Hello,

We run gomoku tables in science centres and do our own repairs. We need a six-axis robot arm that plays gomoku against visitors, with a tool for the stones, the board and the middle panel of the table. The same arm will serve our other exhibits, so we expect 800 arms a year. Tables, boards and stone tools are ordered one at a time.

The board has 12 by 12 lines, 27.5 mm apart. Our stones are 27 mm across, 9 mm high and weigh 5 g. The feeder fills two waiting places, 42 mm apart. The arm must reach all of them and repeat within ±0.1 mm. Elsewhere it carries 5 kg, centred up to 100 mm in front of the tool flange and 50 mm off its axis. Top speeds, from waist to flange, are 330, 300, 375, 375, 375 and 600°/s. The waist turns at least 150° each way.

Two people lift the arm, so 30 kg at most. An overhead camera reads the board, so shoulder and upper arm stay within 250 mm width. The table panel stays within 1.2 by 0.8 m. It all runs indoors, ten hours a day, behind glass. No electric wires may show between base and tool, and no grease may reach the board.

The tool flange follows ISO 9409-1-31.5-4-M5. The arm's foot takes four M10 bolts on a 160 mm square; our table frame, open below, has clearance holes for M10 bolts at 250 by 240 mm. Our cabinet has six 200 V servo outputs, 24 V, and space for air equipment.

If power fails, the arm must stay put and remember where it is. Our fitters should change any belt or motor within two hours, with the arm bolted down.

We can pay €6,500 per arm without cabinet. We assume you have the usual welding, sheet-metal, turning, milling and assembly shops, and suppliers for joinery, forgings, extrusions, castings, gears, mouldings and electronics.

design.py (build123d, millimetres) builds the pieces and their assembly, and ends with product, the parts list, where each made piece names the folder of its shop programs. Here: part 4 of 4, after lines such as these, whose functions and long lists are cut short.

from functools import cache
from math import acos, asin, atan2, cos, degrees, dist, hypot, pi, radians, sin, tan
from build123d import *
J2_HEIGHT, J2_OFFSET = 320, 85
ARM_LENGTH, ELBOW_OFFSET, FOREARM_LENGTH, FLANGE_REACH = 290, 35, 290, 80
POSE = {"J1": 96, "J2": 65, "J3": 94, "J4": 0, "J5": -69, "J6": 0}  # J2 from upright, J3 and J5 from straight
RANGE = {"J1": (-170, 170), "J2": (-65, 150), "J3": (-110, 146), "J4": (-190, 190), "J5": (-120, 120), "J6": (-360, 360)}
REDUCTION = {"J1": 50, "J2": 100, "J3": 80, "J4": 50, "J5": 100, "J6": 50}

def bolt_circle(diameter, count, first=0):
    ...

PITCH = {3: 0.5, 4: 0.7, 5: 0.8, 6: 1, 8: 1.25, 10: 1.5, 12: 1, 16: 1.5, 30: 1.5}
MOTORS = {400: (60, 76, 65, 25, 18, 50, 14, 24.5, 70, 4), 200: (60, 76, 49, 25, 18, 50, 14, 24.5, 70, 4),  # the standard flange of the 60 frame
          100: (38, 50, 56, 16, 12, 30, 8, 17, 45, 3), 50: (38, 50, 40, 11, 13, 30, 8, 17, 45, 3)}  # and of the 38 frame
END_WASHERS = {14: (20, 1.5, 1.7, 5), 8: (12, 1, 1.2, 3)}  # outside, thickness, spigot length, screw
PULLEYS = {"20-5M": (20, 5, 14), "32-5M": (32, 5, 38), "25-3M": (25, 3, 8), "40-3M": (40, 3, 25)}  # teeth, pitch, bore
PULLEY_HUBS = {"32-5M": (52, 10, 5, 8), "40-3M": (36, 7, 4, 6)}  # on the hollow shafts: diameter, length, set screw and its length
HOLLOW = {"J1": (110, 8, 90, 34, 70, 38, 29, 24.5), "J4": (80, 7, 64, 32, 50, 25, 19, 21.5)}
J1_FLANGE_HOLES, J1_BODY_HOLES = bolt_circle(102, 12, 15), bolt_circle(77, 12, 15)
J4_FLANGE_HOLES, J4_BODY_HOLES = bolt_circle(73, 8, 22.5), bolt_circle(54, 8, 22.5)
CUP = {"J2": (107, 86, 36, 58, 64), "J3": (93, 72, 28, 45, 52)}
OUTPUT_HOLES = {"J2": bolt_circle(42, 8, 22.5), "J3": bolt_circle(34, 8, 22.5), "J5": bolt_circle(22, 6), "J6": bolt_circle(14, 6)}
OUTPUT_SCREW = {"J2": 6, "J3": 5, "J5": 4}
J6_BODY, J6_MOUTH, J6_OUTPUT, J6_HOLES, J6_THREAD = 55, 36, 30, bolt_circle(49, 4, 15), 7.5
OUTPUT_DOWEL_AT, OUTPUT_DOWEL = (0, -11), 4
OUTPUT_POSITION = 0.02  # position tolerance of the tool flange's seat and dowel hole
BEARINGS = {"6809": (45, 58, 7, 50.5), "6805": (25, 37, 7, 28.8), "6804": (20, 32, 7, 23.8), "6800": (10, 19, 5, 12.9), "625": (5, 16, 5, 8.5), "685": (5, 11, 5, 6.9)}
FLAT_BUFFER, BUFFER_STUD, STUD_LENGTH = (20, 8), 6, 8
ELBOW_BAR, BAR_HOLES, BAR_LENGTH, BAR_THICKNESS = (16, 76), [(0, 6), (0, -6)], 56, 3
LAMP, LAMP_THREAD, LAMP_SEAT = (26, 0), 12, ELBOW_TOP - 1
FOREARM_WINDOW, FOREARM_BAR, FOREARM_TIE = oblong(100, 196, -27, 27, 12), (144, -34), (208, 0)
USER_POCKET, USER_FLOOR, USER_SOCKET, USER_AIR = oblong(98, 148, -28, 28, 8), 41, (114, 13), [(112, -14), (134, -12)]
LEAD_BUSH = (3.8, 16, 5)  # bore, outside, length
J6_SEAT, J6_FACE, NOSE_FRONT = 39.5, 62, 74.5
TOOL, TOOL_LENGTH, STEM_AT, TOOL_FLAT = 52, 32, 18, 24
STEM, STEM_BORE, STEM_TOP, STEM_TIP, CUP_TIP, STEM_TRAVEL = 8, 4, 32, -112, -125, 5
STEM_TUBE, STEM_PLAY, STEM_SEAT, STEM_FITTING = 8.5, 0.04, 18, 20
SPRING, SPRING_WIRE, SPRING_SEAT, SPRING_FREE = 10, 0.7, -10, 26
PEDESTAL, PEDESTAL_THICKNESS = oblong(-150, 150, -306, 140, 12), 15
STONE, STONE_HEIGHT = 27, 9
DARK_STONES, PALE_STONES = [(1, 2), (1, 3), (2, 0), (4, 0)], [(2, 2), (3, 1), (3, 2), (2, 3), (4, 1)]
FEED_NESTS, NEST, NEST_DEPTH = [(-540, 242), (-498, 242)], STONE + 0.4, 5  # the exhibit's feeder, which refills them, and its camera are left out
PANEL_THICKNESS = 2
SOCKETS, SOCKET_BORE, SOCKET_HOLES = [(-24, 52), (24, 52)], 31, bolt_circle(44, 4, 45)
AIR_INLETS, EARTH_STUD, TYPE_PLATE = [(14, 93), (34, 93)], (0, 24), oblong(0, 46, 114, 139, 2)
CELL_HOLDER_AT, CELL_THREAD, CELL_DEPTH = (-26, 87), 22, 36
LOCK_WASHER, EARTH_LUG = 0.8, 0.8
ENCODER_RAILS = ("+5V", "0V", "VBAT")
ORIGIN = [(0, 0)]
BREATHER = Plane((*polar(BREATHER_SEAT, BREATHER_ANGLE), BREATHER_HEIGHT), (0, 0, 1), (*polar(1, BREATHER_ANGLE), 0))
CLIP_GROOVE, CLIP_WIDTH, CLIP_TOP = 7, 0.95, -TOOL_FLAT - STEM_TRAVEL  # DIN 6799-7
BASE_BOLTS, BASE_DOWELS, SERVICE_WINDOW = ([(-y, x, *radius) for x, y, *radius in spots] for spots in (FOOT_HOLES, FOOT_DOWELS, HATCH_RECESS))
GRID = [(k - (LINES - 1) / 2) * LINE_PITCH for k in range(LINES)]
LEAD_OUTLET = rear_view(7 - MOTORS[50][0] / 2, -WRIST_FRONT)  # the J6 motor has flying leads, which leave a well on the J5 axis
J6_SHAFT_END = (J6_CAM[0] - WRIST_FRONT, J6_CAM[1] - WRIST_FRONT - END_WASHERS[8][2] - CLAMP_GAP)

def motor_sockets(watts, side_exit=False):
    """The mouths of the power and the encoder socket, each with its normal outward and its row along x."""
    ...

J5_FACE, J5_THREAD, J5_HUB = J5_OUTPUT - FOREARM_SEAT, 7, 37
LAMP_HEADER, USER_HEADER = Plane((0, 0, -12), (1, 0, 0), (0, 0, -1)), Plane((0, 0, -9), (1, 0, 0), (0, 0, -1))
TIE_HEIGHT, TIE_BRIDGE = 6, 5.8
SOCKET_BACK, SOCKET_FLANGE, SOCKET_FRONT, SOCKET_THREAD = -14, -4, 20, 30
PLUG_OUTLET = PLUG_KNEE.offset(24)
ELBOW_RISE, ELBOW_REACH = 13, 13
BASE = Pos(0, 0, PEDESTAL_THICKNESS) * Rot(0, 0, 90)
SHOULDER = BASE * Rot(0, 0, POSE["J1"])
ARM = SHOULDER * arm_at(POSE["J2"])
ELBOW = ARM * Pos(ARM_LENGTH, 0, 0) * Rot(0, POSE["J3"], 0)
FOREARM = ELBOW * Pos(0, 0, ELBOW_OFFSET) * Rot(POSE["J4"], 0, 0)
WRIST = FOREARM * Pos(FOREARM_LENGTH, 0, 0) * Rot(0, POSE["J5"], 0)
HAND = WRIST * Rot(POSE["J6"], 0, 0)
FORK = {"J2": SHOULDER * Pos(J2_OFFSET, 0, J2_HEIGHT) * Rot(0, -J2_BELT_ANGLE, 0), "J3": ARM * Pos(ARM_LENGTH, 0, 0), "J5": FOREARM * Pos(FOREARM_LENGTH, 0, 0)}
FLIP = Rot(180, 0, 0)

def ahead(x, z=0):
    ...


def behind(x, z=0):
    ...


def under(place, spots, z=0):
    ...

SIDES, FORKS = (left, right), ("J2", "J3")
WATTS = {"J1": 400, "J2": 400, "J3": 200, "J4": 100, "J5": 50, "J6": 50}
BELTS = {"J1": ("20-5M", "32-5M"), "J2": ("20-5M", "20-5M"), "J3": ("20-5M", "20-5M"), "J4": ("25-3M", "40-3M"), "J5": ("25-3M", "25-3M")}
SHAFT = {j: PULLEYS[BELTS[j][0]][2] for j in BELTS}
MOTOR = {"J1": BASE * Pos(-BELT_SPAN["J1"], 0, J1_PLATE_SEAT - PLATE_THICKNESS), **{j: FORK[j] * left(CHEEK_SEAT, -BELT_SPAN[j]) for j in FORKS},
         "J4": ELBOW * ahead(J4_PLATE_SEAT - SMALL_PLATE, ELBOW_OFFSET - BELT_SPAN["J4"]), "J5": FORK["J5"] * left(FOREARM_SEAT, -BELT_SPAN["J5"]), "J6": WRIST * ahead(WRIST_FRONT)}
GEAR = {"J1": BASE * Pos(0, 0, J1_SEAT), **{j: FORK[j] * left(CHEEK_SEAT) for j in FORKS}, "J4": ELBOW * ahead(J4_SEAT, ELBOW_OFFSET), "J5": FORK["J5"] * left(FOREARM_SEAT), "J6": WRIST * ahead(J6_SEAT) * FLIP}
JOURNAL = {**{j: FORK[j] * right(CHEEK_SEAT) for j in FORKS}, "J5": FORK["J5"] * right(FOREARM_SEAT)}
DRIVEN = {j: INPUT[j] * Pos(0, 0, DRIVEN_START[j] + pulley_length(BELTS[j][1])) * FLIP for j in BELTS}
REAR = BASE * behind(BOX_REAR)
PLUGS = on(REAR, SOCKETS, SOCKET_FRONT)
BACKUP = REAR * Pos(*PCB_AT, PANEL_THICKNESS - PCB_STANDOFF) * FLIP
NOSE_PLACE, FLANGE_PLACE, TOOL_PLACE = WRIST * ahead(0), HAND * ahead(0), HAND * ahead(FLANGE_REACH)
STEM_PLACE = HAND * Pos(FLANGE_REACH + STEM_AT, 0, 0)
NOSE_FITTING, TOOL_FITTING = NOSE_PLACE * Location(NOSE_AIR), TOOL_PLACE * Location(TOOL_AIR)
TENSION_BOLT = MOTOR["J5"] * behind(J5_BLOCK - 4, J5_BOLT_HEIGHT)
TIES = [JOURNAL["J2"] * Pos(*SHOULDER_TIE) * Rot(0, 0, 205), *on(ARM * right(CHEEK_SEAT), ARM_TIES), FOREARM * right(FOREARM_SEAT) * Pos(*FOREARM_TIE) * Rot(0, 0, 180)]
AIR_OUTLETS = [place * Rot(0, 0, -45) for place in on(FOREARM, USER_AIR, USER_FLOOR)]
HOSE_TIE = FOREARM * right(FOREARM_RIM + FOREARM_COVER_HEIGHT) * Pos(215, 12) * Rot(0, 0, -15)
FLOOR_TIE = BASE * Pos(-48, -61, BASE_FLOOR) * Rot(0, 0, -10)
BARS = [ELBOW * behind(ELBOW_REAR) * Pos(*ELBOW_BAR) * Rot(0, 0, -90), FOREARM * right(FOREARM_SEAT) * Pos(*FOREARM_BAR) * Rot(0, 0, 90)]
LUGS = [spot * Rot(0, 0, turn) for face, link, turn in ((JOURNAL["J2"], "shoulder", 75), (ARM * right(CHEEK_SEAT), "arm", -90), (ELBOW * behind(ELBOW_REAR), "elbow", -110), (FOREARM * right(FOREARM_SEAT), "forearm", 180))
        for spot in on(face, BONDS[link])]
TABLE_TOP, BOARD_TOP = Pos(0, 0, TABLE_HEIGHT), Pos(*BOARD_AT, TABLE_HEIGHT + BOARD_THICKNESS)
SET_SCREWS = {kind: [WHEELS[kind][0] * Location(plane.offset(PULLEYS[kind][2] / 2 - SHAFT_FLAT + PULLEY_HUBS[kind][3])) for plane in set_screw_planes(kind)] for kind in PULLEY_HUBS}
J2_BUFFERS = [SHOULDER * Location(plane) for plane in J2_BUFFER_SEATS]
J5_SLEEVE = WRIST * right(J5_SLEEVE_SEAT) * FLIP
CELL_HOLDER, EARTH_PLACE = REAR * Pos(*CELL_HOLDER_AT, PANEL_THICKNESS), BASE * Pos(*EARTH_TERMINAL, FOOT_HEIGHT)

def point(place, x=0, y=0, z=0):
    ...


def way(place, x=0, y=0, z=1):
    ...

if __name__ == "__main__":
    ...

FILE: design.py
    # ============================================================ who belongs to what
    def copies(name, count, batch=0):
        return [f"{name}-{batch * count + k + 1}" for k in range(count)]

    def gear_parts(j):
        return [f"{j} circular spline-1", f"{j} flexspline-1", f"{j} wave generator-1"]

    def rings(name, number=1):
        return [f"{name} bearing inner-{number}", f"{name} bearing outer-{number}"]

    def locators(name):
        return [f"{name} dowel-1", f"{name} diamond pin-1"]

    def bond(number):
        return [f"Bond washer-{number}", f"Bond screw-{number}"]

    # Rotor, stator, brake, encoder
    servo = {j: [f"{part} {watts} W-{2 if j in ('J2', 'J6') else 1}" for part in ("Rotor", "Stator", "Brake", "Encoder")] for j, watts in WATTS.items()}
    servo["J1"][3], servo["J2"][3] = "Side-exit encoder 400 W-1", "Encoder 400 W-1"
    servo["J6"] = ["Rotor 50 W with seal track-1", "Stator 50 W with leads-1", "Brake 50 W-2", "Encoder 50 W with leads-1"]
    j6_cam = ["J6 wave generator-1", "Small end washer-4", "Small end screw-4"]
    # Plate, the motor's screws, the plate's screws
    mount = {"J1": ("J1 motor plate-1", copies("Large motor screw", 4), copies("J1 plate screw", 4)),
             **{j: (f"Motor plate-{n + 1}", copies("Large motor screw", 4, n + 1), copies("Motor plate screw", 3, n)) for n, j in enumerate(FORKS)},
             "J4": ("J4 motor plate-1", copies("Small motor screw", 4), copies("J4 plate screw", 3)), "J5": ("J5 motor plate-1", copies("Small motor screw", 4, 1), copies("J5 plate screw", 4))}
    wheel_numbers = {"J1": (1, 1), "J2": (2, 4), "J3": (3, 5), "J4": (1, 1), "J5": (2, 3)}

    def wheel(j, driven):
        """A pulley with its two set screws, or with the key or spacer before it and the washer and screw behind it."""
        kind, n, size = BELTS[j][driven], wheel_numbers[j][driven], "Large" if SHAFT[j] == 14 else "Small"
        teeth = PULLEYS[kind][0]
        fixings = copies(f"Set screw {teeth}T", 2) if kind in PULLEY_HUBS else [f"{size} key-{1 + (j == 'J3')}" if driven else f"{size} spacer-{n}", f"{size} end washer-{n}", f"{size} end screw-{n}"]
        return [f"Pulley {teeth}T-{n}", *fixings]

    # Shaft, pilot bearing, cap bearing
    inputs = {**{j: (f"Input shaft-{n}", rings("Pilot", n), rings("Cap", n)) for n, j in enumerate(FORKS, 1)}, "J5": ("J5 input shaft-1", rings("J5 pilot"), rings("J5 cap"))}
    # Journal, its bearing, the link round it
    supports = {"J2": ("Arm journal-1", rings("Arm", 1), "Upper arm-1"), "J3": ("Arm journal-2", rings("Arm", 2), "Elbow-1"), "J5": ("Wrist journal-1", rings("Wrist"), "Wrist body-1")}

    def fixed_drive(j):
        return [*servo[j][1:], mount[j][0], *mount[j][1], *mount[j][2], f"{j} belt-1", gear_parts(j)[0]]

    def fork_side(j):
        n = FORKS.index(j)
        return [*fixed_drive(j), f"{j} O-ring-1", f"{j} input cap-1", rings("Cap", n + 1)[1], *copies("Reducer screw", 8, n), rings("Arm", n + 1)[0], f"Arm journal-{n + 1}",
                *copies("Arm journal screw", 4, n), f"Shaft seal-{n + 1}"]

    def hub_side(j):
        n = FORKS.index(j) + 1
        return [gear_parts(j)[1], *copies(f"{j} output screw", 8), rings("Pilot", n)[1], rings("Arm", n)[1]]

    bodies = {
        "base": ["Pedestal plate-1", "Base-1"],
        "shoulder": ["Shoulder-1", "J1 flexspline-1", *copies("J1 flange screw", 12), "J1 sleeve-1", "J1 dog-1", *copies("J2 buffer", 4), *fork_side("J2"), "Tie mount-1", "Tie mount screw-1",
                     *bond(1), *copies("Shoulder cover", 2), *copies("Shoulder cover screw", 8)],
        "upper arm": ["Upper arm-1", *hub_side("J2"), *fork_side("J3"), "Tie mount-2", "Tie mount-3", "Tie mount screw-2", "Tie mount screw-3",
                      *copies("J3 buffer", 2), *bond(2), *copies("Arm cover", 2), *copies("Arm cover screw", 8)],
        "elbow": ["Elbow-1", *bond(3), *hub_side("J3"), *fixed_drive("J4"), *copies("J4 body screw", 8), "J4 seal-1", "Cable bar-1", *copies("Bar screw", 2), "Lamp-1", "Rating plate-1", *copies("Blanking screw", 2),
                  "Elbow cover-1", *copies("Elbow cover screw", 4)],
        "forearm": ["Forearm-1", "J4 flexspline-1", *copies("J4 flange screw", 8), "J4 sleeve-1", *fixed_drive("J5"), *copies("J5 flange screw", 8), "Tension block-1", *copies("Block screw", 2), "Tension bolt-1",
                    "J5 O-ring-1", "J5 input cap-1", "J5 cap bearing outer-1", "Wrist bearing inner-1", "Wrist journal-1", *copies("Wrist journal screw", 4), "Wrist stop screw-1",
                    "Cable bracket-1", *copies("Bar screw", 2, 1), "Tie mount-4", "Tie mount screw-4", *bond(4), *bond(5),
                    "Adhesive mount-1", "User socket-1", *copies("Air outlet", 2), *copies("Forearm cover", 2), *copies("Forearm cover screw", 8), "Notice-1"],
        "wrist": ["Wrist body-1", "J5 flexspline-1", *copies("J5 output screw", 6), "Wrist bearing outer-1", *servo["J6"][1:], "J6 adapter-1", "J6 shaft seal-1", "J6 O-ring-1", *copies("J6 motor screw", 4), "J6 circular spline-1",
                  "J5 pilot bearing outer-1", "J5 sleeve-1", "Lead bush-1", *locators("J6"), "Nose cap-1", *copies("Nose O-ring", 2), *copies("Nose screw", 4), "Nose fitting-1"],
        "hand": ["Tool flange-1", "Flange dowel-1", "J6 flexspline-1", *copies("J6 output screw", 6),
                 "Tool body-1", "Tool O-ring-1", "Tool dowel-1", *copies("Tool screw", 4), "Tool fitting-1", "Stem spring-1"],
        "stem": ["Stem-1", "Stem clip-1", "Stem fitting-1", "Suction cup-1"],
        **{f"{j} rotor": [servo[j][0], *wheel(j, 0)] for j in BELTS},
        **{f"{j} input": [gear_parts(j)[2], *wheel(j, 1)] for j in HOLLOW},
        **{f"{j} input": [gear_parts(j)[2], *wheel(j, 1), shaft, pilot[0], bearing[0]] for j, (shaft, pilot, bearing) in inputs.items()},
        "J6 input": [servo["J6"][0], *j6_cam],
    }
    links = list(bodies)
    axes = {"J1": (GEAR["J1"], way(BASE)), "J2": (ARM, way(ARM, 0, 1, 0)), "J3": (ELBOW, way(ELBOW, 0, 1, 0)), "J4": (GEAR["J4"], way(FOREARM, 1, 0, 0)),
            "J5": (WRIST, way(WRIST, 0, 1, 0)), "J6": (GEAR["J6"], way(HAND, 1, 0, 0))}

    # ============================================================ order of assembly
    def put(names, place=None, travel=40):
        """A step: the copies come in along the z of a place."""
        names = [names] if isinstance(names, str) else names
        return {"put": names, "from": way(place), "travel": travel} if place is not None else {"put": names}

    def group(name, *steps):
        return {"group": name, "steps": list(steps)}

    def fit_wheel(j, driven):
        kind, (first, second, *rest) = BELTS[j][driven], wheel(j, driven)
        if kind in PULLEY_HUBS:
            return [put(first, DRIVEN[j], 30), *[put(name, place, 12) for name, place in zip([second, *rest], SET_SCREWS[kind])]]
        return [put(name, MOTOR[j], 30) for name in ([first, second] if j in HOLLOW else [second, first]) + rest]

    def fit_input(j):
        return [put(f"@{j} shaft", GEAR[j]), put(f"{j} O-ring-1", GEAR[j]), put(f"@{j} cap" if j in FORKS else "J5 input cap-1", GEAR[j])]

    def fit_support(j):
        """The bearing passes the cheek and is pressed into the link by its outer ring; then the journal slides into it."""
        return [put(names, JOURNAL[j]) for names in supports[j][1::-1]]

    def motor_group(j):
        return group(f"{j} motor", put(servo[j]), put(mount[j][0], MOTOR[j], 100), put(mount[j][1], MOTOR[j]), *fit_wheel(j, 0))

    def fit_side_drive(j):
        return [put(f"@{j} motor", MOTOR[j], 130), put(mount[j][2], MOTOR[j]), put(f"{j} belt-1", MOTOR[j]), *fit_wheel(j, 1)]

    def fit_hollow_drive(j, count):
        back = GEAR[j] * FLIP
        return [put(copies(f"{j} body screw", count), back, 160), put(f"{j} belt-1", back, 150), put(f"@{j} motor", back, 150), put(mount[j][2], back, 140)]

    def fit_fork(j, link, entry):
        n, drive, far = FORKS.index(j), GEAR[j], JOURNAL[j]
        return [put(link, entry, 220), put(gear_parts(j)[:2], drive, 60), put(copies(f"{j} output screw", 8), far, 150), *fit_input(j), put(copies("Reducer screw", 8, n), drive),
                *fit_support(j), put(copies("Arm journal screw", 4, n), far), *fit_side_drive(j)]

    def fit_covers(name, link):
        return [put(names, link * side(0)) for n, side in enumerate(SIDES) for names in (f"{name} cover-{n + 1}", copies(f"{name} cover screw", 4, n))]

    ABOVE, BELOW = Location(), FLIP
    order = [
        *[motor_group(j) for j in BELTS],
        group("shoulder", put("Shoulder-1"), put("J1 dog-1", BELOW), put("J1 sleeve-1", BELOW), put(gear_parts("J1"), BELOW, 90), put(copies("J1 flange screw", 12), BELOW, 80), *fit_wheel("J1", 1),
              put("Tie mount-1", TIES[0]), put("Tie mount screw-1", TIES[0]), *[put(copies("J2 buffer", 2, n), seat) for n, seat in enumerate(J2_BUFFERS)]),
        group("upper arm", put("Upper arm-1"), put(["Tie mount-2", "Tie mount-3"], TIES[1]), put(["Tie mount screw-2", "Tie mount screw-3"], TIES[1]), put(copies("J3 buffer", 2), GEAR["J3"], 20)),
        group("elbow", put("Elbow-1"), put("J4 seal-1", GEAR["J4"]), put("Lamp-1", ELBOW), put("Rating plate-1", ELBOW), put(copies("Blanking screw", 2), GEAR["J3"])),
        group("forearm", put("Forearm-1"), put("J4 sleeve-1", DRIVEN["J4"]), put(gear_parts("J4"), DRIVEN["J4"], 80), put(copies("J4 flange screw", 8), DRIVEN["J4"], 70), *fit_wheel("J4", 1),
              put(["User socket-1", *copies("Air outlet", 2)], FOREARM), put(["Cable bracket-1", "Tie mount-4"], BARS[1], 60), put([*copies("Bar screw", 2, 1), "Tie mount screw-4"], BARS[1])),
        *[group(f"{j} shaft", put(shaft), put(bearing, GEAR[j]), put(gear_parts(j)[2], JOURNAL[j]), put(pilot, JOURNAL[j])) for j, (shaft, pilot, bearing) in inputs.items()],
        *[group(f"{j} cap", put(f"{j} input cap-1"), put(f"Shaft seal-{n}", JOURNAL[j])) for n, j in enumerate(FORKS, 1)],
        group("flange", put("Tool flange-1"), put("Flange dowel-1", GEAR["J6"])),
        group("wrist", put("Wrist body-1"), put(locators("J6"), NOSE_PLACE)),
        group("J6 adapter", put("J6 adapter-1"), put("J6 shaft seal-1", GEAR["J6"]), put("J6 O-ring-1", NOSE_PLACE)),
        group("J6 drive", put(servo["J6"]), put("@J6 adapter", NOSE_PLACE), put(copies("J6 motor screw", 4), NOSE_PLACE), *[put(name, NOSE_PLACE) for name in j6_cam],
              put(gear_parts("J6")[:2], NOSE_PLACE), put("@flange", NOSE_PLACE), put(copies("J6 output screw", 6), NOSE_PLACE)),
        group("nose", put("Nose cap-1"), put("Nose O-ring-1", GEAR["J6"]), put("Nose O-ring-2", NOSE_PLACE), put("Nose fitting-1", NOSE_FITTING)),
        group("panel", put("Connector plate-1"), put([*copies("Standoff", 4), "Earth stud-1"], REAR), put([*copies("Air inlet", 2), "Cell holder-1"], REAR, 50),
              put(["Power socket-1", "Signal socket-1"], BACKUP), put(copies("Socket screw", 8), REAR),
              put([*copies("Inlet nut", 2), "Cell holder nut-1", "Earth lock washer-1"], BACKUP, 50), put("Earth nut-1", BACKUP), put("Backup board-1", BACKUP), put(copies("Board screw", 4), BACKUP),
              put("Type plate-1", REAR)),
        group("robot", put("Base-1"), put("Breather-1", BASE * Location(BREATHER)), put("J1 stop pin-1", ABOVE, 90), put(["J1 buffer-1", "J1 seal-1"], ABOVE, 60),
              {"put": ["Adhesive mount-2"], "path": [[0, 0, 10], [-50, 0, 0], [0, 0, -40]]},
              put("@shoulder", ABOVE, 90), *fit_hollow_drive("J1", 12),
              *fit_fork("J2", "@upper arm", ARM * ahead(0)), *fit_fork("J3", "@elbow", ARM * ahead(0)),
              put("@forearm", GEAR["J4"], 70), *fit_hollow_drive("J4", 8), put("Cable bar-1", BARS[0]), put(copies("Bar screw", 2), BARS[0]),
              put("@wrist", GEAR["J4"], 100), put(gear_parts("J5")[:2], GEAR["J5"]), put(copies("J5 output screw", 6), JOURNAL["J5"], 80), *fit_input("J5"), put(copies("J5 flange screw", 8), GEAR["J5"]), *fit_side_drive("J5"),
              put("Tension block-1", GEAR["J5"]), put(copies("Block screw", 2), GEAR["J5"]), {"put": ["Tension bolt-1"], "path": [[20 * v for v in way(TENSION_BOLT)], [70 * v for v in way(GEAR["J5"])]]},
              put("@J6 drive", NOSE_PLACE, 90), put("@nose", NOSE_PLACE, 50), put(copies("Nose screw", 4), NOSE_PLACE, 60),
              put("J5 sleeve-1", JOURNAL["J5"]), put("Lead bush-1", JOURNAL["J5"]), *fit_support("J5"), put([*copies("Wrist journal screw", 4), "Wrist stop screw-1"], JOURNAL["J5"]),
              *[put(bond(n)[0], lug) for n, lug in enumerate(LUGS, 1)], put("@panel", REAR), put(copies("Connector plate screw", 6), REAR), *[put(bond(n)[1], lug) for n, lug in enumerate(LUGS, 1)],
              put("Bottom cover-1", BELOW), put(copies("Bottom cover screw", 4), BELOW), *fit_covers("Shoulder", SHOULDER), *fit_covers("Arm", ARM), *fit_covers("Forearm", FOREARM),
              put("Elbow cover-1", BARS[0]), put(copies("Elbow cover screw", 4), BARS[0], 50), put("Notice-1", GEAR["J5"]), put("Adhesive mount-1", HOSE_TIE),
              put("Earth terminal washer-1", ABOVE), put("Earth terminal screw-1", ABOVE)),
        group("stem", put("Stem-1"), put("Stem clip-1", STEM_PLACE * behind(0), 15), put("Stem spring-1", STEM_PLACE, 70), put("Suction cup-1", STEM_PLACE * FLIP)),
        group("tool", put("Tool body-1"), put(["Tool O-ring-1", "Tool dowel-1"], GEAR["J6"]), put("Tool fitting-1", TOOL_FITTING), put("@stem", STEM_PLACE * FLIP, 70), put("Stem fitting-1", STEM_PLACE)),
        group("table", put("Table top-1"), put([*copies("Table leg", 4), *copies("Table post", 4)], BELOW), put("Pedestal plate-1", BELOW), put([*copies("Leg screw", 4), *copies("Table screw", 4)], BELOW, 60)),
        put("@table"), put([*locators("Base"), *copies("Board dowel", 2)], ABOVE, 60), put("Rim-1", ABOVE),
        put("Game board-1", ABOVE), put([*copies("Dark stone", len(DARK_STONES + FEED_NESTS)), *copies("Pale stone", len(PALE_STONES))], ABOVE),
        put("@robot", ABOVE, 80), *[{"put": [copy], "path": [[0, 0, 60], [1.5 * x, 0, 0]]} for name in ("Base washer", "Base bolt") for copy, (x, _) in zip(copies(name, 4), BASE_BOLTS)],
        put("@tool", TOOL_PLACE, 8), put(copies("Tool screw", 4), TOOL_PLACE, 50), put(copies("Cable plug", 2), REAR, 12),
    ]

    # ============================================================ wiring
    # The controller stands in its own cabinet. Its stop buttons cut the servo supply and the brakes' 24 V, so the spring-applied brakes close.
    # 200 V three-phase, from servo stages 1 to 6 by the power socket: J1 and J2 2.8 A (8.4 peak), J3 1.6 (4.8), J4 0.9 (2.7), J5 and J6 0.6 (1.8); U, V and W to each motor.
    # 24 V, 1.8 A, from the cabinet by the power socket: brake outputs 1 to 6, 0.3 A each; and by the signal socket the servo-on lamp, 0.02 A, and the backup board (VIN), 0.11 A.
    # 5 V, 0.45 A, from the backup board's converter: the six encoders, each on two thin screened pairs of its own, for supply and data; the farthest gets 4.9 V.
    # VBAT, 3.6 V, 0.1 mA, from the cell under the screw cap on the connector plate: the encoders' turn counters.
    # PE: by the power cable to the connector plate and each motor, and by a second wire of 4 mm2 to the base casting.
    # A bonding wire of AWG18 runs from the plate's stud to a lug on shoulder, upper arm, elbow and forearm, with no plug on the way; each 2.5 mm2 lug is crimped on both its wires.
    # From the forearm's second lug the J6 motor's AWG18 lead goes to its frame, which is screwed to adapter and wrist body on bare faces.
    # Through J1 and J4 the wires lie loose and greased, taped only under the ties, so that each twists by itself; the screened pairs, the stiffest of them, bear 1250 degrees a metre.
    # The sockets unscrew from the connector plate with their wires, so the J1 belt slips over them; the forearm's plugs pass the J4 sleeve and belt one by one.
    # Nine user wires, 0.5 A each, and two 4 mm air lines run from the base to the forearm.
    AMPS = {400: 2.8, 200: 1.6, 100: 0.9, 50: 0.6}
    BOND_WIRE, BOND_CHAIN = "AWG18 PTFE flex 600 V green-yellow", ["earth", "bond 1", "bond 2", "bond 3", "bond 4"]
    SUPPLY_PAIR, DATA_PAIR, BATTERY_PIN = (1, 2, 6), (4, 5, 6), 3  # pins of an encoder's plug
    HOSE = {"kind": "PU hose 4x2.5 white", "d": 4}

    def end(copy, by, place, **words):
        """A plug or terminal that comes out along the z of its place."""
        return {"on": copy, "by": by, "at": point(place), "out": way(place), "row": way(place, 1, 0, 0), **words}

    def solder_cups(copy, place):
        spots = [spot for diameter, count in ((24, 18), (16, 12), (8, 6), (0, 1)) for spot in bolt_circle(diameter, count)]
        return end(copy, "solder", place, pins={str(n): point(place, *spot) for n, spot in enumerate(spots, 1)})

    def motor_plugs(j):
        mouths = [MOTOR[j] * Location(mouth) for mouth, _ in motor_sockets(WATTS[j], j == "J1")]
        return {f"{j} motor": end(servo[j][3 if WATTS[j] > 100 else 1], "Micro-Fit 2x3", mouths[0]), f"{j} encoder": end(servo[j][3], "JST GH 6", mouths[1])}

    def inline_pairs(mate, turn):
        """One half of each of the two plug pairs at which the wrist parts from the forearm."""
        places = {name: (by, FOREARM * Pos(171, -32, z) * Rot(0, 0, turn - 45) * ahead(0)) for name, by, z in (("J6 motor", "Micro-Fit 2x3", -6), ("J6 encoder", "DF11 6", 2))}
        return {name: {"by": by, "at": point(place), "out": way(place), "row": way(FOREARM * Rot(0, 0, -45), 0, 1, 0), "body": "forearm", "mates": f"{mate}.{name}"} for name, (by, place) in places.items()}

    def tie(copy, place, x, y, z, along=(1, 0, 0)):
        return {"tie": copy, "at": point(place, x, y, z), "along": way(place, *along)}

    def led(place, *spots):
        return [point(place, *spot) for spot in spots]

    def braided(*via):
        return {"via": list(via), "cover": "braid"}

    def motor_wires(j, source, first):
        size = "AWG22" if WATTS[j] > 100 else "AWG26"
        power = [*[(f"{j} {phase}", size, colour, AMPS[WATTS[j]]) for phase, colour in zip("UVW", ("red", "white", "blue"))], ("PE", size, "green-yellow", 0),
                 (f"{j} brake+", "AWG28", "brown", 0.3), (f"{j} brake-", "AWG28", "grey", 0.3)]
        return [[net, f"{source}.{first + pin}", f"{j} motor.{pin}", f"{gauge} PTFE flex 600 V {colour}", amps] for pin, (net, gauge, colour, amps) in enumerate(power, 1) if (j, net) != ("J6", "PE")]

    def lug_end(n):
        return {f"bond {n}": {"on": bond(n)[0], "by": "ring M4", "at": point(LUGS[n - 1], z=LOCK_WASHER), "out": way(LUGS[n - 1], 1, 0, 0), "row": way(LUGS[n - 1])}}

    def encoder_cores(j):
        return list(enumerate(zip([*ENCODER_RAILS, f"{j} data+", f"{j} data-", "screen"], ("red", "black", "orange", "blue", "white", "grey"), (0.07, 0.07, 0, 0.02, 0.02, 0)), 1))

    def encoder_cable(j, source, first, pins):
        """Its last core is the screen's drain wire."""
        return {"kind": "1x2xAWG30 screened twisted pair robot cable", "d": 1.6, "from": source, "to": f"{j} encoder",
                "cores": [[net, str(first + pin), str(pin), colour, amps] for pin, (net, colour, amps) in encoder_cores(j) if pin in pins]}

    def encoder_tails(n, j):
        """Behind the jackets' ends the supply pair goes to the backup board, and the data pair and the drains to the signal socket. The battery wire runs through."""
        targets = [*[f"encoders.{6 * k + n + 1}" for k in range(3)], *[f"signal.{3 * n + k + 1}" for k in range(3)]]
        return [[net, target, f"{j} encoder.{pin}" if pin == BATTERY_PIN else f"jackets.{6 * n + pin}", f"AWG30 PTFE flex 600 V {colour}", amps]
                for (pin, (net, colour, amps)), target in zip(encoder_cores(j), targets)]

    def to_cabinet(name, start, cable, x, length):
        """A line that leaves the base and goes on under the table."""
        return {"name": name, "ends": {"base": start, "cabinet": {"by": "open", "at": [x, -310, PEDESTAL_THICKNESS + 8], "out": [0, 1, 0]}},
                "runs": [["base", length, [x, -270, 28], "cabinet"]], "cables": [{**cable, "from": "base", "to": "cabinet"}]}

    harnesses = [
        {"name": "Arm", "after": "@panel",
         "ends": {"power": solder_cups("Power socket-1", REAR * Pos(*SOCKETS[1], SOCKET_BACK) * FLIP),
                  "signal": solder_cups("Signal socket-1", REAR * Pos(*SOCKETS[0], SOCKET_BACK) * FLIP),
                  "earth": {"on": "Earth stud-1", "by": "ring M4", "at": point(REAR, *EARTH_STUD, -LOCK_WASHER), "out": way(REAR, 1, 0, 0), "row": way(BACKUP)},
                  "jackets": {"by": "strip", "at": point(BASE, -137, 0, 63), "along": way(BASE, 0.5, -1, -0.2)},
                  "supply": {"board": "Backup board-1", "ref": "J1"}, "encoders": {"board": "Backup board-1", "ref": "J2"},
                  **{name: plug for j in BELTS for name, plug in motor_plugs(j).items()}, **inline_pairs("J6 leads", 180), **lug_end(1), **lug_end(2), **lug_end(3), **lug_end(4),
                  "lamp": end("Lamp-1", "JST PH 2", ELBOW * Pos(*LAMP, LAMP_SEAT) * Location(LAMP_HEADER)),
                  "user": end("User socket-1", "JST PHD 10", FOREARM * Pos(*USER_SOCKET, USER_FLOOR) * Location(USER_HEADER)),
                  **{f"inlet {n}": end(f"Air inlet-{n}", "fitting", place) for n, place in enumerate(under(REAR, AIR_INLETS, -12), 1)},
                  **{f"outlet {n}": end(f"Air outlet-{n}", "fitting", place) for n, place in enumerate(under(FOREARM, USER_AIR, USER_FLOOR - 8), 1)}},
         "holds": {"rear": {"at": point(BASE, -118, -22, 56), "along": way(BASE, 1, -0.6, -0.3)},
                   "floor": tie("Adhesive mount-2", FLOOR_TIE, TIE_BRIDGE, 0, TIE_HEIGHT + 6.5), "base": tie("J1 motor plate-1", BASE, -9, 0, 38, (0, 0, 1)),
                   **{name: tie(f"Tie mount-{n + 1}", TIES[n], TIE_BRIDGE, 0, TIE_HEIGHT + rise) for n, (name, rise) in enumerate((("shoulder", 6.5), ("lower arm", 6), ("upper arm", 5.5)))},
                   "elbow": tie("Cable bar-1", BARS[0], BAR_LENGTH - 2, -7, -5.5, (0, -1, 0)), "forearm": tie("Cable bracket-1", FOREARM, FOREARM_BAR[0], 0, 0)},
         "runs": [["power", 80, *led(BASE, (-146, -28, 30)), "rear"], ["signal", 60, *led(BASE, (-148, 26, 54)), "jackets"], ["encoders", 80, *led(BASE, (-146, 4, 100), (-140, 10, 76)), "jackets"], ["jackets", 31, "rear"],
                  ["inlet 1", 120, *led(BASE, (-136, -8, 104), (-118, -4, 92), (-136, -8, 72)), "rear"], ["inlet 2", 95, *led(BASE, (-142, -30, 94), (-138, -14, 74)), "rear"],
                  ["signal", 120, *led(BASE, (-150, 42, 66), (-142, 44, 98), (-146, 26, 110)), "supply"], ["earth", 95, *led(BASE, (-168, -24, 22), (-146, -16, 34), (-134, -14, 56)), "rear"],
                  ["rear", 80, *led(BASE, (-104, -26, 42), (-122, -16, 24)), "J1 motor"], ["rear", 120, *led(BASE, (-104, -26, 38), (-128, -10, 24), (-122, 12, 19)), "J1 encoder"],
                  ["rear", 100, *led(BASE, (-85, -46, 34)), "floor"], braided("floor", 100, *led(BASE, (-12, -46, 17), (-9, -14, 16)), "base"),
                  ["base", 360, *led(BASE, (-2, 0, 115), (0, 0, 180)), *led(SHOULDER, (-20, -12, 206), (-36, -46, 216), (-26, -80, 234), (6, -90, 250)), "shoulder"],
                  ["shoulder", 30, "bond 1"], ["lower arm", 28, "bond 2"], ["elbow", 55, "bond 3"], ["forearm", 80, *led(FOREARM, (164, -10, 16), (180, -34, 20)), "bond 4"],
                  ["shoulder", 110, *led(FORK["J2"], (-95, -80, -18), (-124, -58, -2)), "J2 motor"],
                  ["shoulder", 148, *led(FORK["J2"], (-46, -92, 2), (-54, -92, 24), (-84, -84, 20), (-103, -56, 4)), "J2 encoder"],
                  braided("shoulder", 315, *led(FORK["J2"], (-28, -94, -4), (-3, -74, 0)), *led(ARM, (6, -42, 0), (45, -26, 0), (105, -46, 0), (150, -80, 0)), "lower arm"),
                  ["lower arm", 125, *led(ARM, (150, -78, 12), (118, -46, 12)), "J3 motor"],
                  ["lower arm", 156, *led(ARM, (204, -88, -15), (188, -88, -33), (156, -78, -22), (136, -46, -4)), "J3 encoder"],
                  ["lower arm", 45, "upper arm"],
                  braided("upper arm", 250, *led(ARM, (262, -93, 0), (288, -72, 0)), *led(ELBOW, (-6, -40, 0), (-38, -38, 14)), "elbow"),
                  ["elbow", 105, *led(ELBOW, (-48, -34, 8), (-34, -38, -24)), "J4 motor"], ["elbow", 150, *led(ELBOW, (-64, 16, 14), (-82, 0, 0), (-80, -32, -16), (-62, -38, -31)), "J4 encoder"],
                  ["elbow", 130, *led(ELBOW, (-44, 10, 48), (0, 4, 64)), "lamp"],
                  ["elbow", 400, *led(ELBOW, (-48, 22, 20), (-28, 36, 34), (-32, 32, 60), (-58, 20, 68), (-80, 8, 54), (-68, 0, 37), (-40, 0, 35), (22, 0, 35)), *led(FOREARM, (84, 0, 0)), "forearm"],
                  ["forearm", 150, *led(FOREARM, (162, 2, -14), (146, -4, -30), (120, -15, -22), (112, -17, 6)), "outlet 1"],
                  ["forearm", 150, *led(FOREARM, (166, 4, -16), (150, 0, -34), (132, -14, -22), (132, -16, 6)), "outlet 2"],
                  ["forearm", 90, *led(FOREARM, (158, 12, 4), (144, 22, 8), (120, 16, 12)), "user"],
                  ["forearm", 30, "J5 motor"], ["forearm", 44, "J5 encoder"], ["forearm", 37, "J6 motor"], ["forearm", 42, "J6 encoder"]],
         "wires": [*[wire for n, j in enumerate(WATTS) for wire in motor_wires(j, "power", 6 * n) + encoder_tails(n, j)],
                   ["PE", "power.37", "earth.1", "AWG18 green-yellow"], ["VIN", "signal.19", "supply.1", "AWG24 red", 0.11], ["0V", "signal.20", "supply.2", "AWG24 black", 0.11],
                   *[["PE", f"{a}.1", f"{b}.1", BOND_WIRE] for a, b in zip(BOND_CHAIN, BOND_CHAIN[1:])],
                   ["lamp+", "signal.21", "lamp.1", "AWG28 PTFE flex 600 V red", 0.02], ["lamp-", "signal.22", "lamp.2", "AWG28 PTFE flex 600 V black", 0.02],
                   *[[f"user {n}", f"signal.{22 + n}", f"user.{n}", "AWG28 PTFE flex 600 V violet", 0.5] for n in range(1, 10)]],
         "cables": [*[encoder_cable(j, "jackets", 6 * n, pins) for n, j in enumerate(WATTS) for pins in (SUPPLY_PAIR, DATA_PAIR)], *[{**HOSE, "from": f"inlet {n}", "to": f"outlet {n}"} for n in (1, 2)]]},
        # The bush in the J5 sleeve clamps the J6 motor's leads to the wrist, so J5 works only the free length between it and the forearm's tie
        {"name": "J6 leads", "after": "@panel",
         "ends": {"motor": end(servo["J6"][1], "lead", MOTOR["J6"] * Location(LEAD_OUTLET), pitch=0.3), **inline_pairs("Arm", 0), **lug_end(5)},
         "holds": {"bush": {"by": "Lead bush-1", "at": point(J5_SLEEVE, z=-LEAD_BUSH[2] / 2), "along": way(JOURNAL["J5"])}, "wrist": tie("Tie mount-4", TIES[3], TIE_BRIDGE, 0, TIE_HEIGHT + 2.5)},
         "runs": [["motor", 10, "bush"], braided("bush", 108, *led(FOREARM, (283, -44, 0), (262, -52, 2), (232, -48, 1)), "wrist"), ["wrist", 29, "J6 motor"], ["wrist", 32, "J6 encoder"],
                  ["wrist", 39, *led(FOREARM, (186, -42, -10)), "bond 5"]],
         "wires": [*motor_wires("J6", "motor", 0), ["PE", "bond 5.1", "motor.4", BOND_WIRE],
                   *[[net, f"motor.{6 + pin}", f"J6 encoder.{pin}", f"AWG28 PTFE flex 600 V {colour}", amps] for pin, (net, colour, amps) in encoder_cores("J6")[:3]]],
         "cables": [encoder_cable("J6", "motor", 6, DATA_PAIR)]},
        {"name": "Cell leads", "after": "Board screw-4",
         "ends": {"cell": end("Cell holder-1", "solder", CELL_HOLDER * Pos(0, 0, -CELL_DEPTH) * FLIP, pitch=6), "board": {"board": "Backup board-1", "ref": "J3"}},
         "runs": [["cell", 95, *led(BASE, (-130, 16, 104), (-140, -8, 122)), "board"]],
         "wires": [["CELL", "cell.1", "board.1", "AWG26 red"], ["0V", "cell.2", "board.2", "AWG26 black"]]},
        {"name": "Earth wire",
         "ends": {"base": {"on": "Earth terminal screw-1", "by": "ring M5", "at": point(EARTH_PLACE, z=LOCK_WASHER), "out": way(BASE, -1, -0.5, 0), "row": way(BASE)},
                  "cabinet": {"by": "open", "at": [150, -25, PEDESTAL_THICKNESS + 3], "out": [-1, 0, 0]}},
         "runs": [["base", 105, [108, 8, 25], [122, -18, 19], "cabinet"]], "wires": [["PE", "cabinet.1", "base.1", "4 mm2 green-yellow"]]},
        {"name": "Vacuum hose",
         "ends": {"outlet": end("Air outlet-2", "fitting", AIR_OUTLETS[1] * ahead(ELBOW_REACH, ELBOW_RISE)), "nose": end("Nose fitting-1", "fitting", NOSE_FITTING * Pos(0, 0, 14))},
         "holds": {"mount": tie("Adhesive mount-1", HOSE_TIE, TIE_BRIDGE, 0, TIE_HEIGHT + 2)},
         "runs": [["outlet", 115, *led(FOREARM, (168, -46, 52), (190, -62, 30)), "mount", 190, *led(FOREARM, (262, -78, 4)), *led(WRIST, (20, -98, 0), (60, -78, 0)), "nose"]],
         "cables": [{**HOSE, "from": "outlet", "to": "nose"}]},
        {"name": "Tool hose",
         "ends": {"body": end("Tool fitting-1", "fitting", TOOL_FITTING * ahead(ELBOW_REACH, ELBOW_RISE)), "stem": end("Stem fitting-1", "fitting", STEM_PLACE * Pos(0, 0, TOOL_FLAT + STEM_FITTING))},
         "runs": [["body", 185, *led(HAND, (138, -30, 14), (150, -14, 52), (122, -3, 78)), "stem"]],
         "cables": [{**HOSE, "from": "body", "to": "stem"}]},
        to_cabinet("Power cable", end("Power socket-1", "M40", PLUGS[1] * Location(PLUG_OUTLET), drawn="Cable plug-2"), {"kind": "37x0.75 screened motor cable", "d": 15}, SOCKETS[1][0], 80),
        to_cabinet("Signal cable", end("Signal socket-1", "M40", PLUGS[0] * Location(PLUG_OUTLET), drawn="Cable plug-1"), {"kind": "26x0.14 screened twisted pair cable", "d": 10}, SOCKETS[0][0], 80),
        to_cabinet("Supply hose", end("Air inlet-2", "fitting", REAR * Pos(*AIR_INLETS[1], PANEL_THICKNESS + 9)), HOSE, 64, 185),
    ]

    # ============================================================ the game's moves
    def cup_over(x, y, z):
        """The joints' values that hold the cup plumb at that place."""
        out, up = hypot(x, y) - FLANGE_REACH - STEM_AT - J2_OFFSET, z - CUP_TIP - J2_HEIGHT - PEDESTAL_THICKNESS
        span, forearm = hypot(out, up), hypot(FOREARM_LENGTH, ELBOW_OFFSET)
        j2 = degrees(atan2(out, up) - acos((ARM_LENGTH**2 + span**2 - forearm**2) / (2 * ARM_LENGTH * span)))
        j3 = degrees(acos((span**2 - ARM_LENGTH**2 - forearm**2) / (2 * ARM_LENGTH * forearm)) + atan2(ELBOW_OFFSET, FOREARM_LENGTH))
        angles = {"J1": degrees(atan2(-x, y)), "J2": j2, "J3": j3, "J4": 0, "J5": 90 - j2 - j3, "J6": 0}
        return {**{j: round(angle - POSE[j], 2) for j, angle in angles.items()}, "stem": 0}

    def cup_on(x, y, z):
        """The cup pressed on a stone that lies there: its lip seals on the dome, and the stem gives."""
        return {**cup_over(x, y, z + STONE_HEIGHT - 2.5), "stem": 1.8}

    crossing, nest = point(BOARD_TOP, GRID[5], GRID[3]), point(TABLE_TOP, *FEED_NESTS[0], -NEST_DEPTH)

    # ============================================================ pieces
    def made(material, finish, *names):
        return {name: {"folder": name.lower().replace(" ", "_"), "material": material, "finish": finish} for name in names}

    def standard(finish="blackened steel", **names):
        return {name: {"bought": kind.replace("_", " "), "finish": finish} for kind, listed in names.items() for name in listed}

    def unit(kind, finish, material, grams, threads=()):
        return {"bought": kind, "finish": finish, "material": material, "grams": grams, **({"threads": list(threads)} if threads else {})}

    def threads(spots, size, start, end, male=False, pitch=None):
        return [{"male": male, "d": size, "pitch": pitch or PITCH[size], "from": [x, y, start], "to": [x, y, end]} for x, y in spots]

    def servo_pieces(watts, grams):
        frame, _, stator, brake, encoder, _, shaft, reach, circle, size = MOTORS[watts]
        kind = f"AC servo motor 200 V {watts} W {AMPS[watts]} A, 6500 rpm at most, with 24 V brake and 17-bit absolute encoder, {frame} frame, keyed shaft, short robot build {stator + brake + encoder} long"
        end_screw = END_WASHERS[shaft][3]
        return {f"Stator {watts} W": unit(kind, "black paint", "steel", grams[0], threads(bolt_circle(circle, 4, 45), size, 0, -8)),
                f"Rotor {watts} W": unit(kind, "steel", "steel", grams[1], threads(ORIGIN, end_screw, reach, reach - end_screw - 5)),
                f"Brake {watts} W": unit(kind, "dark grey paint", "steel", grams[2]), f"Encoder {watts} W": unit(kind, "#8c1c18 plastic", "PBT-GF30", grams[3])}

    def reducer_pieces(j, build, grams, spline_threads=(), output_threads=()):
        kind = f"strain wave reducer {build}, {REDUCTION[j]}:1, with crossed roller bearing and lip seal"
        return {f"{j} circular spline": unit(kind, "blackened steel", "steel", grams[0], spline_threads), f"{j} flexspline": unit(kind, "steel", "steel", grams[1], output_threads),
                f"{j} wave generator": unit(kind, "steel", "steel", grams[2])}

    WHITE, STEEL = "#e4e5df", "zinc steel"
    large_servo, small_servo = servo_pieces(400, (850, 330, 330, 70)), servo_pieces(50, (230, 70, 75, 25))
    stud = threads(ORIGIN, BUFFER_STUD, 0, -STUD_LENGTH, True)
    product = {
        "name": "Six-axis gomoku robot arm",
        "yearly": 800,  # of the arm; table, board and tool are made singly for an exhibit
        "pieces": {
            **made("aluminium A356", f"{WHITE} paint", "Base", "Shoulder", "Upper arm", "Elbow", "Forearm", "Wrist body"),  # treated to T6 between casting and milling
            **made("ABS V0", f"{WHITE} plastic", "Shoulder cover", "Arm cover", "Elbow cover", "Forearm cover"),
            **made("aluminium 6061-T6", "aluminium", "Pulley 20T", "Pulley 32T", "Pulley 25T", "Pulley 40T", "J2 input cap", "J3 input cap", "J5 input cap", "Tension block", "Tool body", "Table post"),
            **made("aluminium 6061-T6", f"{WHITE} paint", "J6 adapter", "Nose cap"),
            **made("aluminium 6061-T6", "#1d1f26 paint", "Pedestal plate"),
            **made("aluminium 5052-H32", "#5a5258 paint", "Rating plate"), **made("aluminium 5052-H32", "#85866f paint", "Type plate"),
            **made("steel C45", "blackened steel", "Input shaft", "J5 input shaft", "Arm journal", "Wrist journal", "Tool flange"),
            **made("structural steel S355", "blackened steel", "J1 stop pin"), **made("alloy steel 42CrMo4", "blackened steel", "J1 dog"),
            **made("free-cutting steel 11SMnPb30", "blackened steel", "Large spacer", "Small spacer", "Large end washer", "Small end washer"),
            **made("mild steel S235", STEEL, "J1 motor plate", "Motor plate", "Cable bar", "Cable bracket"),
            **made("steel DC01", STEEL, "J4 motor plate", "J5 motor plate", "Bottom cover"),
            **made("steel DC01", "#3b3a38 paint", "Connector plate"),
            **made("stainless steel 304", "stainless steel", "Rim", "Stem spring"),
            **made("acetal (POM)", "white plastic", "J1 sleeve", "J4 sleeve", "J5 sleeve", "Table leg"),
            **made("brass C360", "nickel", "Stem"),
            **made("PET", "#a9c0dc plastic", "Notice"),
            **made("FR4", "green plastic", "Backup board"),
            **made("MDF", "#eeeef0 paint", "Table top"),
            **made("plywood", "#d8d2a8 paint", "Game board"),
            "Dark stone": {**unit("gomoku stone 27 mm, black", "black plastic", "melamine", 5), "prop": True},
            "Pale stone": {**unit("gomoku stone 27 mm, white", "#e6dfcb plastic", "melamine", 5), "prop": True},
            **large_servo, "Side-exit encoder 400 W": large_servo["Encoder 400 W"],
            **servo_pieces(200, (600, 240, 330, 70)), **servo_pieces(100, (330, 100, 100, 25)),
            **small_servo, **{f"{part} 50 W with leads": small_servo[f"{part} 50 W"] for part in ("Stator", "Encoder")},
            "Rotor 50 W with seal track": {**small_servo["Rotor 50 W"], "threads": threads(ORIGIN, END_WASHERS[8][3], J6_SHAFT_END[1], J6_SHAFT_END[1] - END_WASHERS[8][3] - 5)},
            **reducer_pieces("J1", "size 25 hollow", (680, 330, 340), spline_threads=threads(J1_BODY_HOLES, 4, 0, 10)),
            **reducer_pieces("J2", "size 25", (1030, 290, 180), output_threads=threads(OUTPUT_HOLES["J2"], 6, -CUP["J2"][2], 11 - CUP["J2"][2])),
            **reducer_pieces("J3", "size 20", (700, 160, 120), output_threads=threads(OUTPUT_HOLES["J3"], 5, -CUP["J3"][2], 11 - CUP["J3"][2])),
            **reducer_pieces("J4", "size 17 hollow", (360, 190, 170), spline_threads=threads(J4_BODY_HOLES, 3, 0, 7.5)),
            **reducer_pieces("J5", "size 17 flat", (240, 75, 50), output_threads=threads(OUTPUT_HOLES["J5"], OUTPUT_SCREW["J5"], J5_FACE, J5_FACE + J5_THREAD)),
            **reducer_pieces("J6", "size 14 flat", (220, 60, 45), output_threads=threads(OUTPUT_HOLES["J6"], 3, J6_SEAT - J6_FACE - 2, J6_SEAT - J6_FACE + 5)),
            **{f"{j} belt": unit(f"timing belt HTD {size}", "black rubber", "rubber CR", grams)
               for j, size, grams in (("J1", "260-5M-9", 9), ("J2", "320-5M-9", 11), ("J3", "420-5M-9", 15), ("J4", "234-3M-6", 4), ("J5", "255-3M-6", 4))},
            **{f"{name} bearing {side}": unit(f"ball bearing {size}-2RS {' x '.join(map(str, BEARINGS[size][:3]))}{clearance}", "steel", "steel", grams)
               for name, size, clearance, weights in (("Arm", "6809", ", C3", (16, 24)), ("Wrist", "6805", ", C3", (8, 14)), ("J5 cap", "6800", "", (2, 3))) for side, grams in zip(("inner", "outer"), weights)},
            **standard("steel", BEARING_625=["Pilot bearing inner", "Pilot bearing outer"], BEARING_6804=["Cap bearing inner", "Cap bearing outer"], BEARING_685=["J5 pilot bearing inner", "J5 pilot bearing outer"],
                       ISO2338_6x16=["Base dowel"], ISO2338_6x12=["Board dowel"], ISO2338_4x8=["Flange dowel"], ISO2338_3x16=["J6 dowel"],
                       ISO7089_M10=["Base washer"], STUD_M4x8=["Earth stud"], ISO4032_M4=["Earth nut"], STANDOFF_M3x8=["Standoff"], DIN6799_7=["Stem clip"], WOOD_4x30=["Leg screw"], WOOD_5x50=["Table screw"]),
            **standard(ISO4762_M3x10=["Shoulder cover screw", "Arm cover screw", "Elbow cover screw", "Forearm cover screw"], ISO4762_M3x12=["J4 body screw", "J4 flange screw", "J6 output screw"],
                       ISO4762_M3x16=["Tension bolt"], ISO4762_M3x45=["Nose screw"], ISO4762_M4x16=["J1 body screw", "J1 flange screw"], ISO4762_M5x6=["Blanking screw"], ISO4762_M5x16=["J3 output screw"],
                       ISO4762_M5x12=["Earth terminal screw"], ISO4762_M5x20=["Reducer screw"], ISO4762_M5x30=["Tool screw"], ISO4762_M6x10=["Wrist stop screw"], ISO4762_M6x16=["J2 output screw"], ISO4762_M10x30=["Base bolt"],
                       ISO7380_M3x6=["Socket screw", "Board screw", "Tie mount screw", "J5 plate screw", "Bottom cover screw"], ISO7380_M3x8=["Small motor screw", "Bar screw", "Wrist journal screw"],
                       ISO7380_M3x16=["J5 flange screw", "Block screw"], ISO7380_M4x8=["Connector plate screw", "Bond screw"],
                       ISO7380_M4x10=["Large motor screw", "Motor plate screw", "J4 plate screw"], ISO7380_M4x12=["Arm journal screw"], ISO7380_M5x12=["J1 plate screw"],
                       ISO10642_M3x8=["Small end screw"], ISO10642_M3x10=["J6 motor screw"], ISO10642_M4x10=["J5 output screw"], ISO10642_M5x12=["Large end screw"],
                       ISO4026_M5x8=["Set screw 32T"], ISO4026_M4x6=["Set screw 40T"]),
            "Base diamond pin": unit("diamond locating pin, hardened, shank 6 m6 x 9, head 5.96 x 7", "steel", "steel", 3),
            "J6 diamond pin": unit("diamond locating pin, hardened, shank 3 m6 x 6, head 2.96 x 10", "steel", "steel", 0.6),
            "Tool dowel": unit("diamond locating pin, hardened, shank 5 m6 x 7, head 4.96 x 5", "steel", "steel", 1.5),
            "Large key": unit("parallel key DIN 6885 A 5 x 5 x 10", "steel", "steel", 1.7), "Small key": unit("parallel key DIN 6885 A 2 x 2 x 6", "steel", "steel", 0.2),
            "Shaft seal": unit("radial lip seal 17 x 23 x 3", "black rubber", "rubber NBR", 1), "Lead bush": unit("split cable bush 16 x 5", "black rubber", "rubber NBR", 1),
            "J2 O-ring": {"bought": "ORING 70x1.5"}, "J3 O-ring": {"bought": "ORING 58x1.5"}, "J5 O-ring": {"bought": "ORING 51x1.5"},
            "J6 O-ring": {"bought": "ORING 34x1"}, "J6 shaft seal": unit("radial lip seal 10 x 17 x 3", "black rubber", "rubber NBR", 1),
            "Nose O-ring": {"bought": "ORING 40x1.5"}, "Tool O-ring": {"bought": "ORING 3x1.5"},
            "J1 seal": unit("axial lip seal 176", "black rubber", "rubber NBR", 12), "J4 seal": unit("axial lip seal 83", "black rubber", "rubber NBR", 11),
            "J1 buffer": unit("urethane sleeve 12 x 16 x 12, 90 Shore A", "#c9c9c2 plastic", "TPU", 1.3), "J3 buffer": unit("urethane pad 15 x 13 x 8, 60 Shore D", "#c9c9c2 plastic", "TPU", 1.8),
            "J2 buffer": unit("stop buffer 20 x 8, urethane 90 A on a steel plate, M6 stud", "#c9c9c2 plastic", "steel", 9, stud),
            "Cell holder": unit("panel-mounting cell holder with screw cap, M22 x 1, with lithium cell ER17335 3.6 V", "#3b3a38 plastic", "PA6", 30, threads(ORIGIN, CELL_THREAD, 0, -10, True, 1)),
            "Cell holder nut": unit("panel nut M22 x 1", "black plastic", "PA6", 1, threads(ORIGIN, CELL_THREAD, 0, 4, pitch=1)),
            "Breather": unit("breather plug M10", "grey plastic", "PA6", 3, threads(ORIGIN, 10, 0, -7, True)),
            "Lamp": unit("LED signal lamp 24 V 0.5 W, red dome, M12 x 1, plug-in", "#ff3018 plastic", "PC", 8, threads(ORIGIN, LAMP_THREAD, 0, -12, True)),
            **{f"{name} socket": unit(f"rear-mounting flange socket, 37 solder pins, 500 V 7.5 A, key {key}", "#2c2e33 paint", "aluminium", 55,
                                      threads(ORIGIN, SOCKET_THREAD, SOCKET_FRONT, 8, True) + threads(SOCKET_HOLES, 3, 0, SOCKET_FLANGE)) for name, key in (("Power", "N"), ("Signal", "W"))},
            "Cable plug": unit("circular plug, 37 pins, 500 V 7.5 A, with angled back shell, keyed to its socket", "#3a4150 paint", "aluminium", 70, threads(ORIGIN, SOCKET_THREAD, -10, 0)),
            "User socket": unit("M12 panel socket, 12 pins, with cap, M16 thread, plug-in", "black plastic", "brass", 18, threads(ORIGIN, 16, 0, -9, True)),
            "Air inlet": unit("push-in bulkhead union for 4 mm tube", "nickel", "brass", 11, threads(ORIGIN, 10, 0, -12, True, 1)),
            **dict.fromkeys(("Earth lock washer", "Bond washer"), unit("serrated lock washer DIN 6798 A 4.3", STEEL, "steel", 0.2)),
            "Earth terminal washer": unit("serrated lock washer DIN 6798 A 5.3", STEEL, "steel", 0.3),
            "Inlet nut": unit("bulkhead nut M10 x 1", "nickel", "brass", 2, threads(ORIGIN, 10, 0, 3, pitch=1)),
            "Air outlet": unit("push-in bulkhead swivel elbow for 4 mm tube", "grey plastic", "brass", 11, threads(ORIGIN, 10, 0, -8, True, 1)),
            "Nose fitting": unit("push-in fitting M5 with gasket, for 4 mm tube", "nickel", "brass", 4, threads(ORIGIN, 5, 0, -3.5, True)),
            "Tool fitting": unit("push-in swivel elbow M5 with gasket, for 4 mm tube", "nickel", "brass", 6, threads(ORIGIN, 5, 0, -3.5, True)),
            "Stem fitting": unit("push-in fitting, female M8 with gasket, for 4 mm tube", "dark grey plastic", "brass", 10, threads(ORIGIN, STEM, 0, STEM_TOP - TOOL_FLAT)),
            "Suction cup": unit("bellows suction cup 14 mm", "#55564c rubber", "silicone", 1),
            "Tie mount": unit("cable tie mount for an M3 screw", "white plastic", "PA6", 0.5), "Adhesive mount": unit("self-adhesive cable tie mount", "white plastic", "PA6", 0.5),
        },
        "bodies": bodies,  # each belt runs round its pulleys, but stands with the link that carries them
        # The arm's cap screws are class 12.9; all its screws go in with medium thread locker; lamp, sockets and fittings hold by their threads
        "joins": [
            *[[pin, "Pedestal plate-1", "press"] for pin in locators("Base")], *[[pin, "Table top-1", "glue"] for pin in copies("Board dowel", 2)],
            ["Rim-1", "Table top-1", "glue"], ["Game board-1", "Table top-1", "rests"],
            *[[stone, "Game board-1", "rests"] for stone in copies("Dark stone", len(DARK_STONES)) + copies("Pale stone", len(PALE_STONES))],
            *[[stone, "Table top-1", "rests"] for stone in copies("Dark stone", 2, 2)],
            ["J1 dog-1", "Shoulder-1", "press"], ["J1 stop pin-1", "Base-1", "press"], ["J1 buffer-1", "J1 stop pin-1", "glue"], *[[pad, "Upper arm-1", "glue"] for pad in copies("J3 buffer", 2)],
            ["J6 shaft seal-1", "J6 adapter-1", "press"], *[[pin, "Wrist body-1", "press"] for pin in locators("J6")], ["Flange dowel-1", "Tool flange-1", "press"], ["Tool dowel-1", "Tool body-1", "press"],
            ["J1 seal-1", "Base-1", "press"], ["J4 seal-1", "Elbow-1", "press"], ["Suction cup-1", "Stem-1", "press"],  # rubber, pushed home by hand
            ["J5 sleeve-1", "Wrist body-1", "press"], ["Lead bush-1", "J5 sleeve-1", "press"], *[[f"Shaft seal-{n}", f"{j} input cap-1", "press"] for n, j in enumerate(FORKS, 1)],
            *[[bearing[1], link, "press"] for _, bearing, link in supports.values()],
            *[[bearing[0], shaft, "press"] for shaft, *bearings in inputs.values() for bearing in bearings],
            # Retaining compound holds the cap bearings' outer rings, and each input shaft's wave generator on its flat, against the collar: no pressing force passes through balls or a flexspline
            *[[bearing[1], f"{j} input cap-1", "glue"] for j, (_, _, bearing) in inputs.items()],
            *[[gear_parts(j)[2], inputs[j][0], "glue"] for j in inputs],
            *[[post, "Connector plate-1", "press"] for post in [*copies("Standoff", 4), "Earth stud-1"]],
            ["Notice-1", "Forearm cover-1", "glue"], ["Adhesive mount-1", "Forearm cover-2", "glue"], ["Adhesive mount-2", "Base-1", "glue"], ["Rating plate-1", "Elbow-1", "glue"],
            ["Type plate-1", "Connector plate-1", "glue"],
        ],
        "joints": [
            *[{"name": j, "type": "hinge", "on": links[n], "moves": links[n + 1], "at": point(place), "axis": axis, "range": [limit - POSE[j] for limit in RANGE[j]]} for n, (j, (place, axis)) in enumerate(axes.items())],
            *[{"name": f"{j} input", "type": "hinge", "on": links[n], "moves": f"{j} input", "at": point(GEAR[j]), "axis": axes[j][1]} for n, j in enumerate(axes)],
            *[{"name": f"{j} rotor", "type": "hinge", "on": links[n], "moves": f"{j} rotor", "at": point(MOTOR[j]), "axis": axes[j][1]} for n, j in enumerate(BELTS)],
            {"name": "stem", "type": "slide", "on": "hand", "moves": "stem", "at": point(STEM_PLACE), "axis": way(STEM_PLACE), "range": [0, STEM_TRAVEL]},
        ],
        # Over the exhibit's table the controller ends J2 at 138 degrees
        # The ranges of J1 to J6 are the free arm's software limits; the buffers of J1, J2 and J3 and the screw of J5 meet their stops within a degree beyond
        "stops": [{"joint": "stem", "at": 0, "between": ["Stem fitting-1", "Tool body-1"]}, {"joint": "stem", "at": STEM_TRAVEL, "between": ["Stem clip-1", "Tool body-1"]}],
        "springs": [{"copy": "Stem spring-1", "from": ["hand", point(STEM_PLACE, z=SPRING_SEAT)], "to": ["stem", point(STEM_PLACE, z=CLIP_TOP)]}],
        "couples": [
            *[{"follows": f"{j} input", "drive": j, "ratio": -REDUCTION[j], "between": gear_parts(j)[:0:-1], "unit": True} for j in axes],
            *[{"follows": f"{j} rotor", "drive": f"{j} input", "between": [wheel(j, 0)[0], wheel(j, 1)[0]], "belt": f"{j} belt-1"} for j in BELTS],
        ],
        # The lesser of what the motor gives through 70 to 75 % efficient gearing and what the reducer is rated for
        "drives": [{"joint": j, "by": servo[j][1::-1], "rated": rated, "peak": peak, "speed": speed, "brake": True}
                   for j, rated, peak, speed in (("J1", 51, 127, 330), ("J2", 87, 204, 300), ("J3", 38, 96, 375), ("J4", 16, 34, 375), ("J5", 11, 33, 375), ("J6", 3.7, 12, 600))],
        "tools": [{"on": "Tool flange-1", "at": point(TOOL_PLACE), "payload_kg": 5}],
        "tolerances": {"Tool flange": {"features": [{"at": at, "position": OUTPUT_POSITION} for at in ([J6_OUTPUT / 2, 0, J6_FACE + 1], [*OUTPUT_DOWEL_AT, J6_FACE + OUTPUT_DOWEL])]}},
        "harnesses": harnesses,
        # The harness is threaded link by link, and the earth lugs go on before their nut and screw
        "order": order,
        "show": [{"move": cup_over(*nest[:2], 150), "seconds": 1}, {"move": cup_on(*nest), "seconds": 0.6}, {"move": cup_over(*nest[:2], 170), "seconds": 0.5},
                 {"move": cup_over(*crossing[:2], 170), "seconds": 0.8}, {"move": cup_on(*crossing), "seconds": 0.6}, {"move": cup_over(*crossing[:2], 220), "seconds": 0.5},
                 {"move": {"J1": -70, "J2": -80, "J3": 10, "J4": 90, "J5": 125, "J6": -90}, "seconds": 1.4}, {"move": dict.fromkeys(axes, 0), "seconds": 1.4}],
        "stands": False,
        "mounted": ["Pedestal plate-1"],  # on the exhibit's open frame, inside the glass guard that keeps hands from the arm; both are left out
        "spec": {"grams": 42000, "mates": [["Tool flange-1", "PCD 31.5"], ["Base-1", "holes 160"]],
                 # The 0.6 bar is a vacuum, drawn from the cup by a pump and a 3/2 valve in the cabinet
                 "flows": [{"of": "air", "bar": 0.6, "in": point(NOSE_FITTING, z=13), "out": point(TOOL_FITTING, ELBOW_REACH - 1, 0, ELBOW_RISE), "bore": 1},
                           {"of": "air", "bar": 0.6, "in": point(STEM_PLACE, z=TOOL_FLAT + STEM_FITTING - 1), "out": point(STEM_PLACE, z=CUP_TIP + 2), "bore": 2}]},
    }
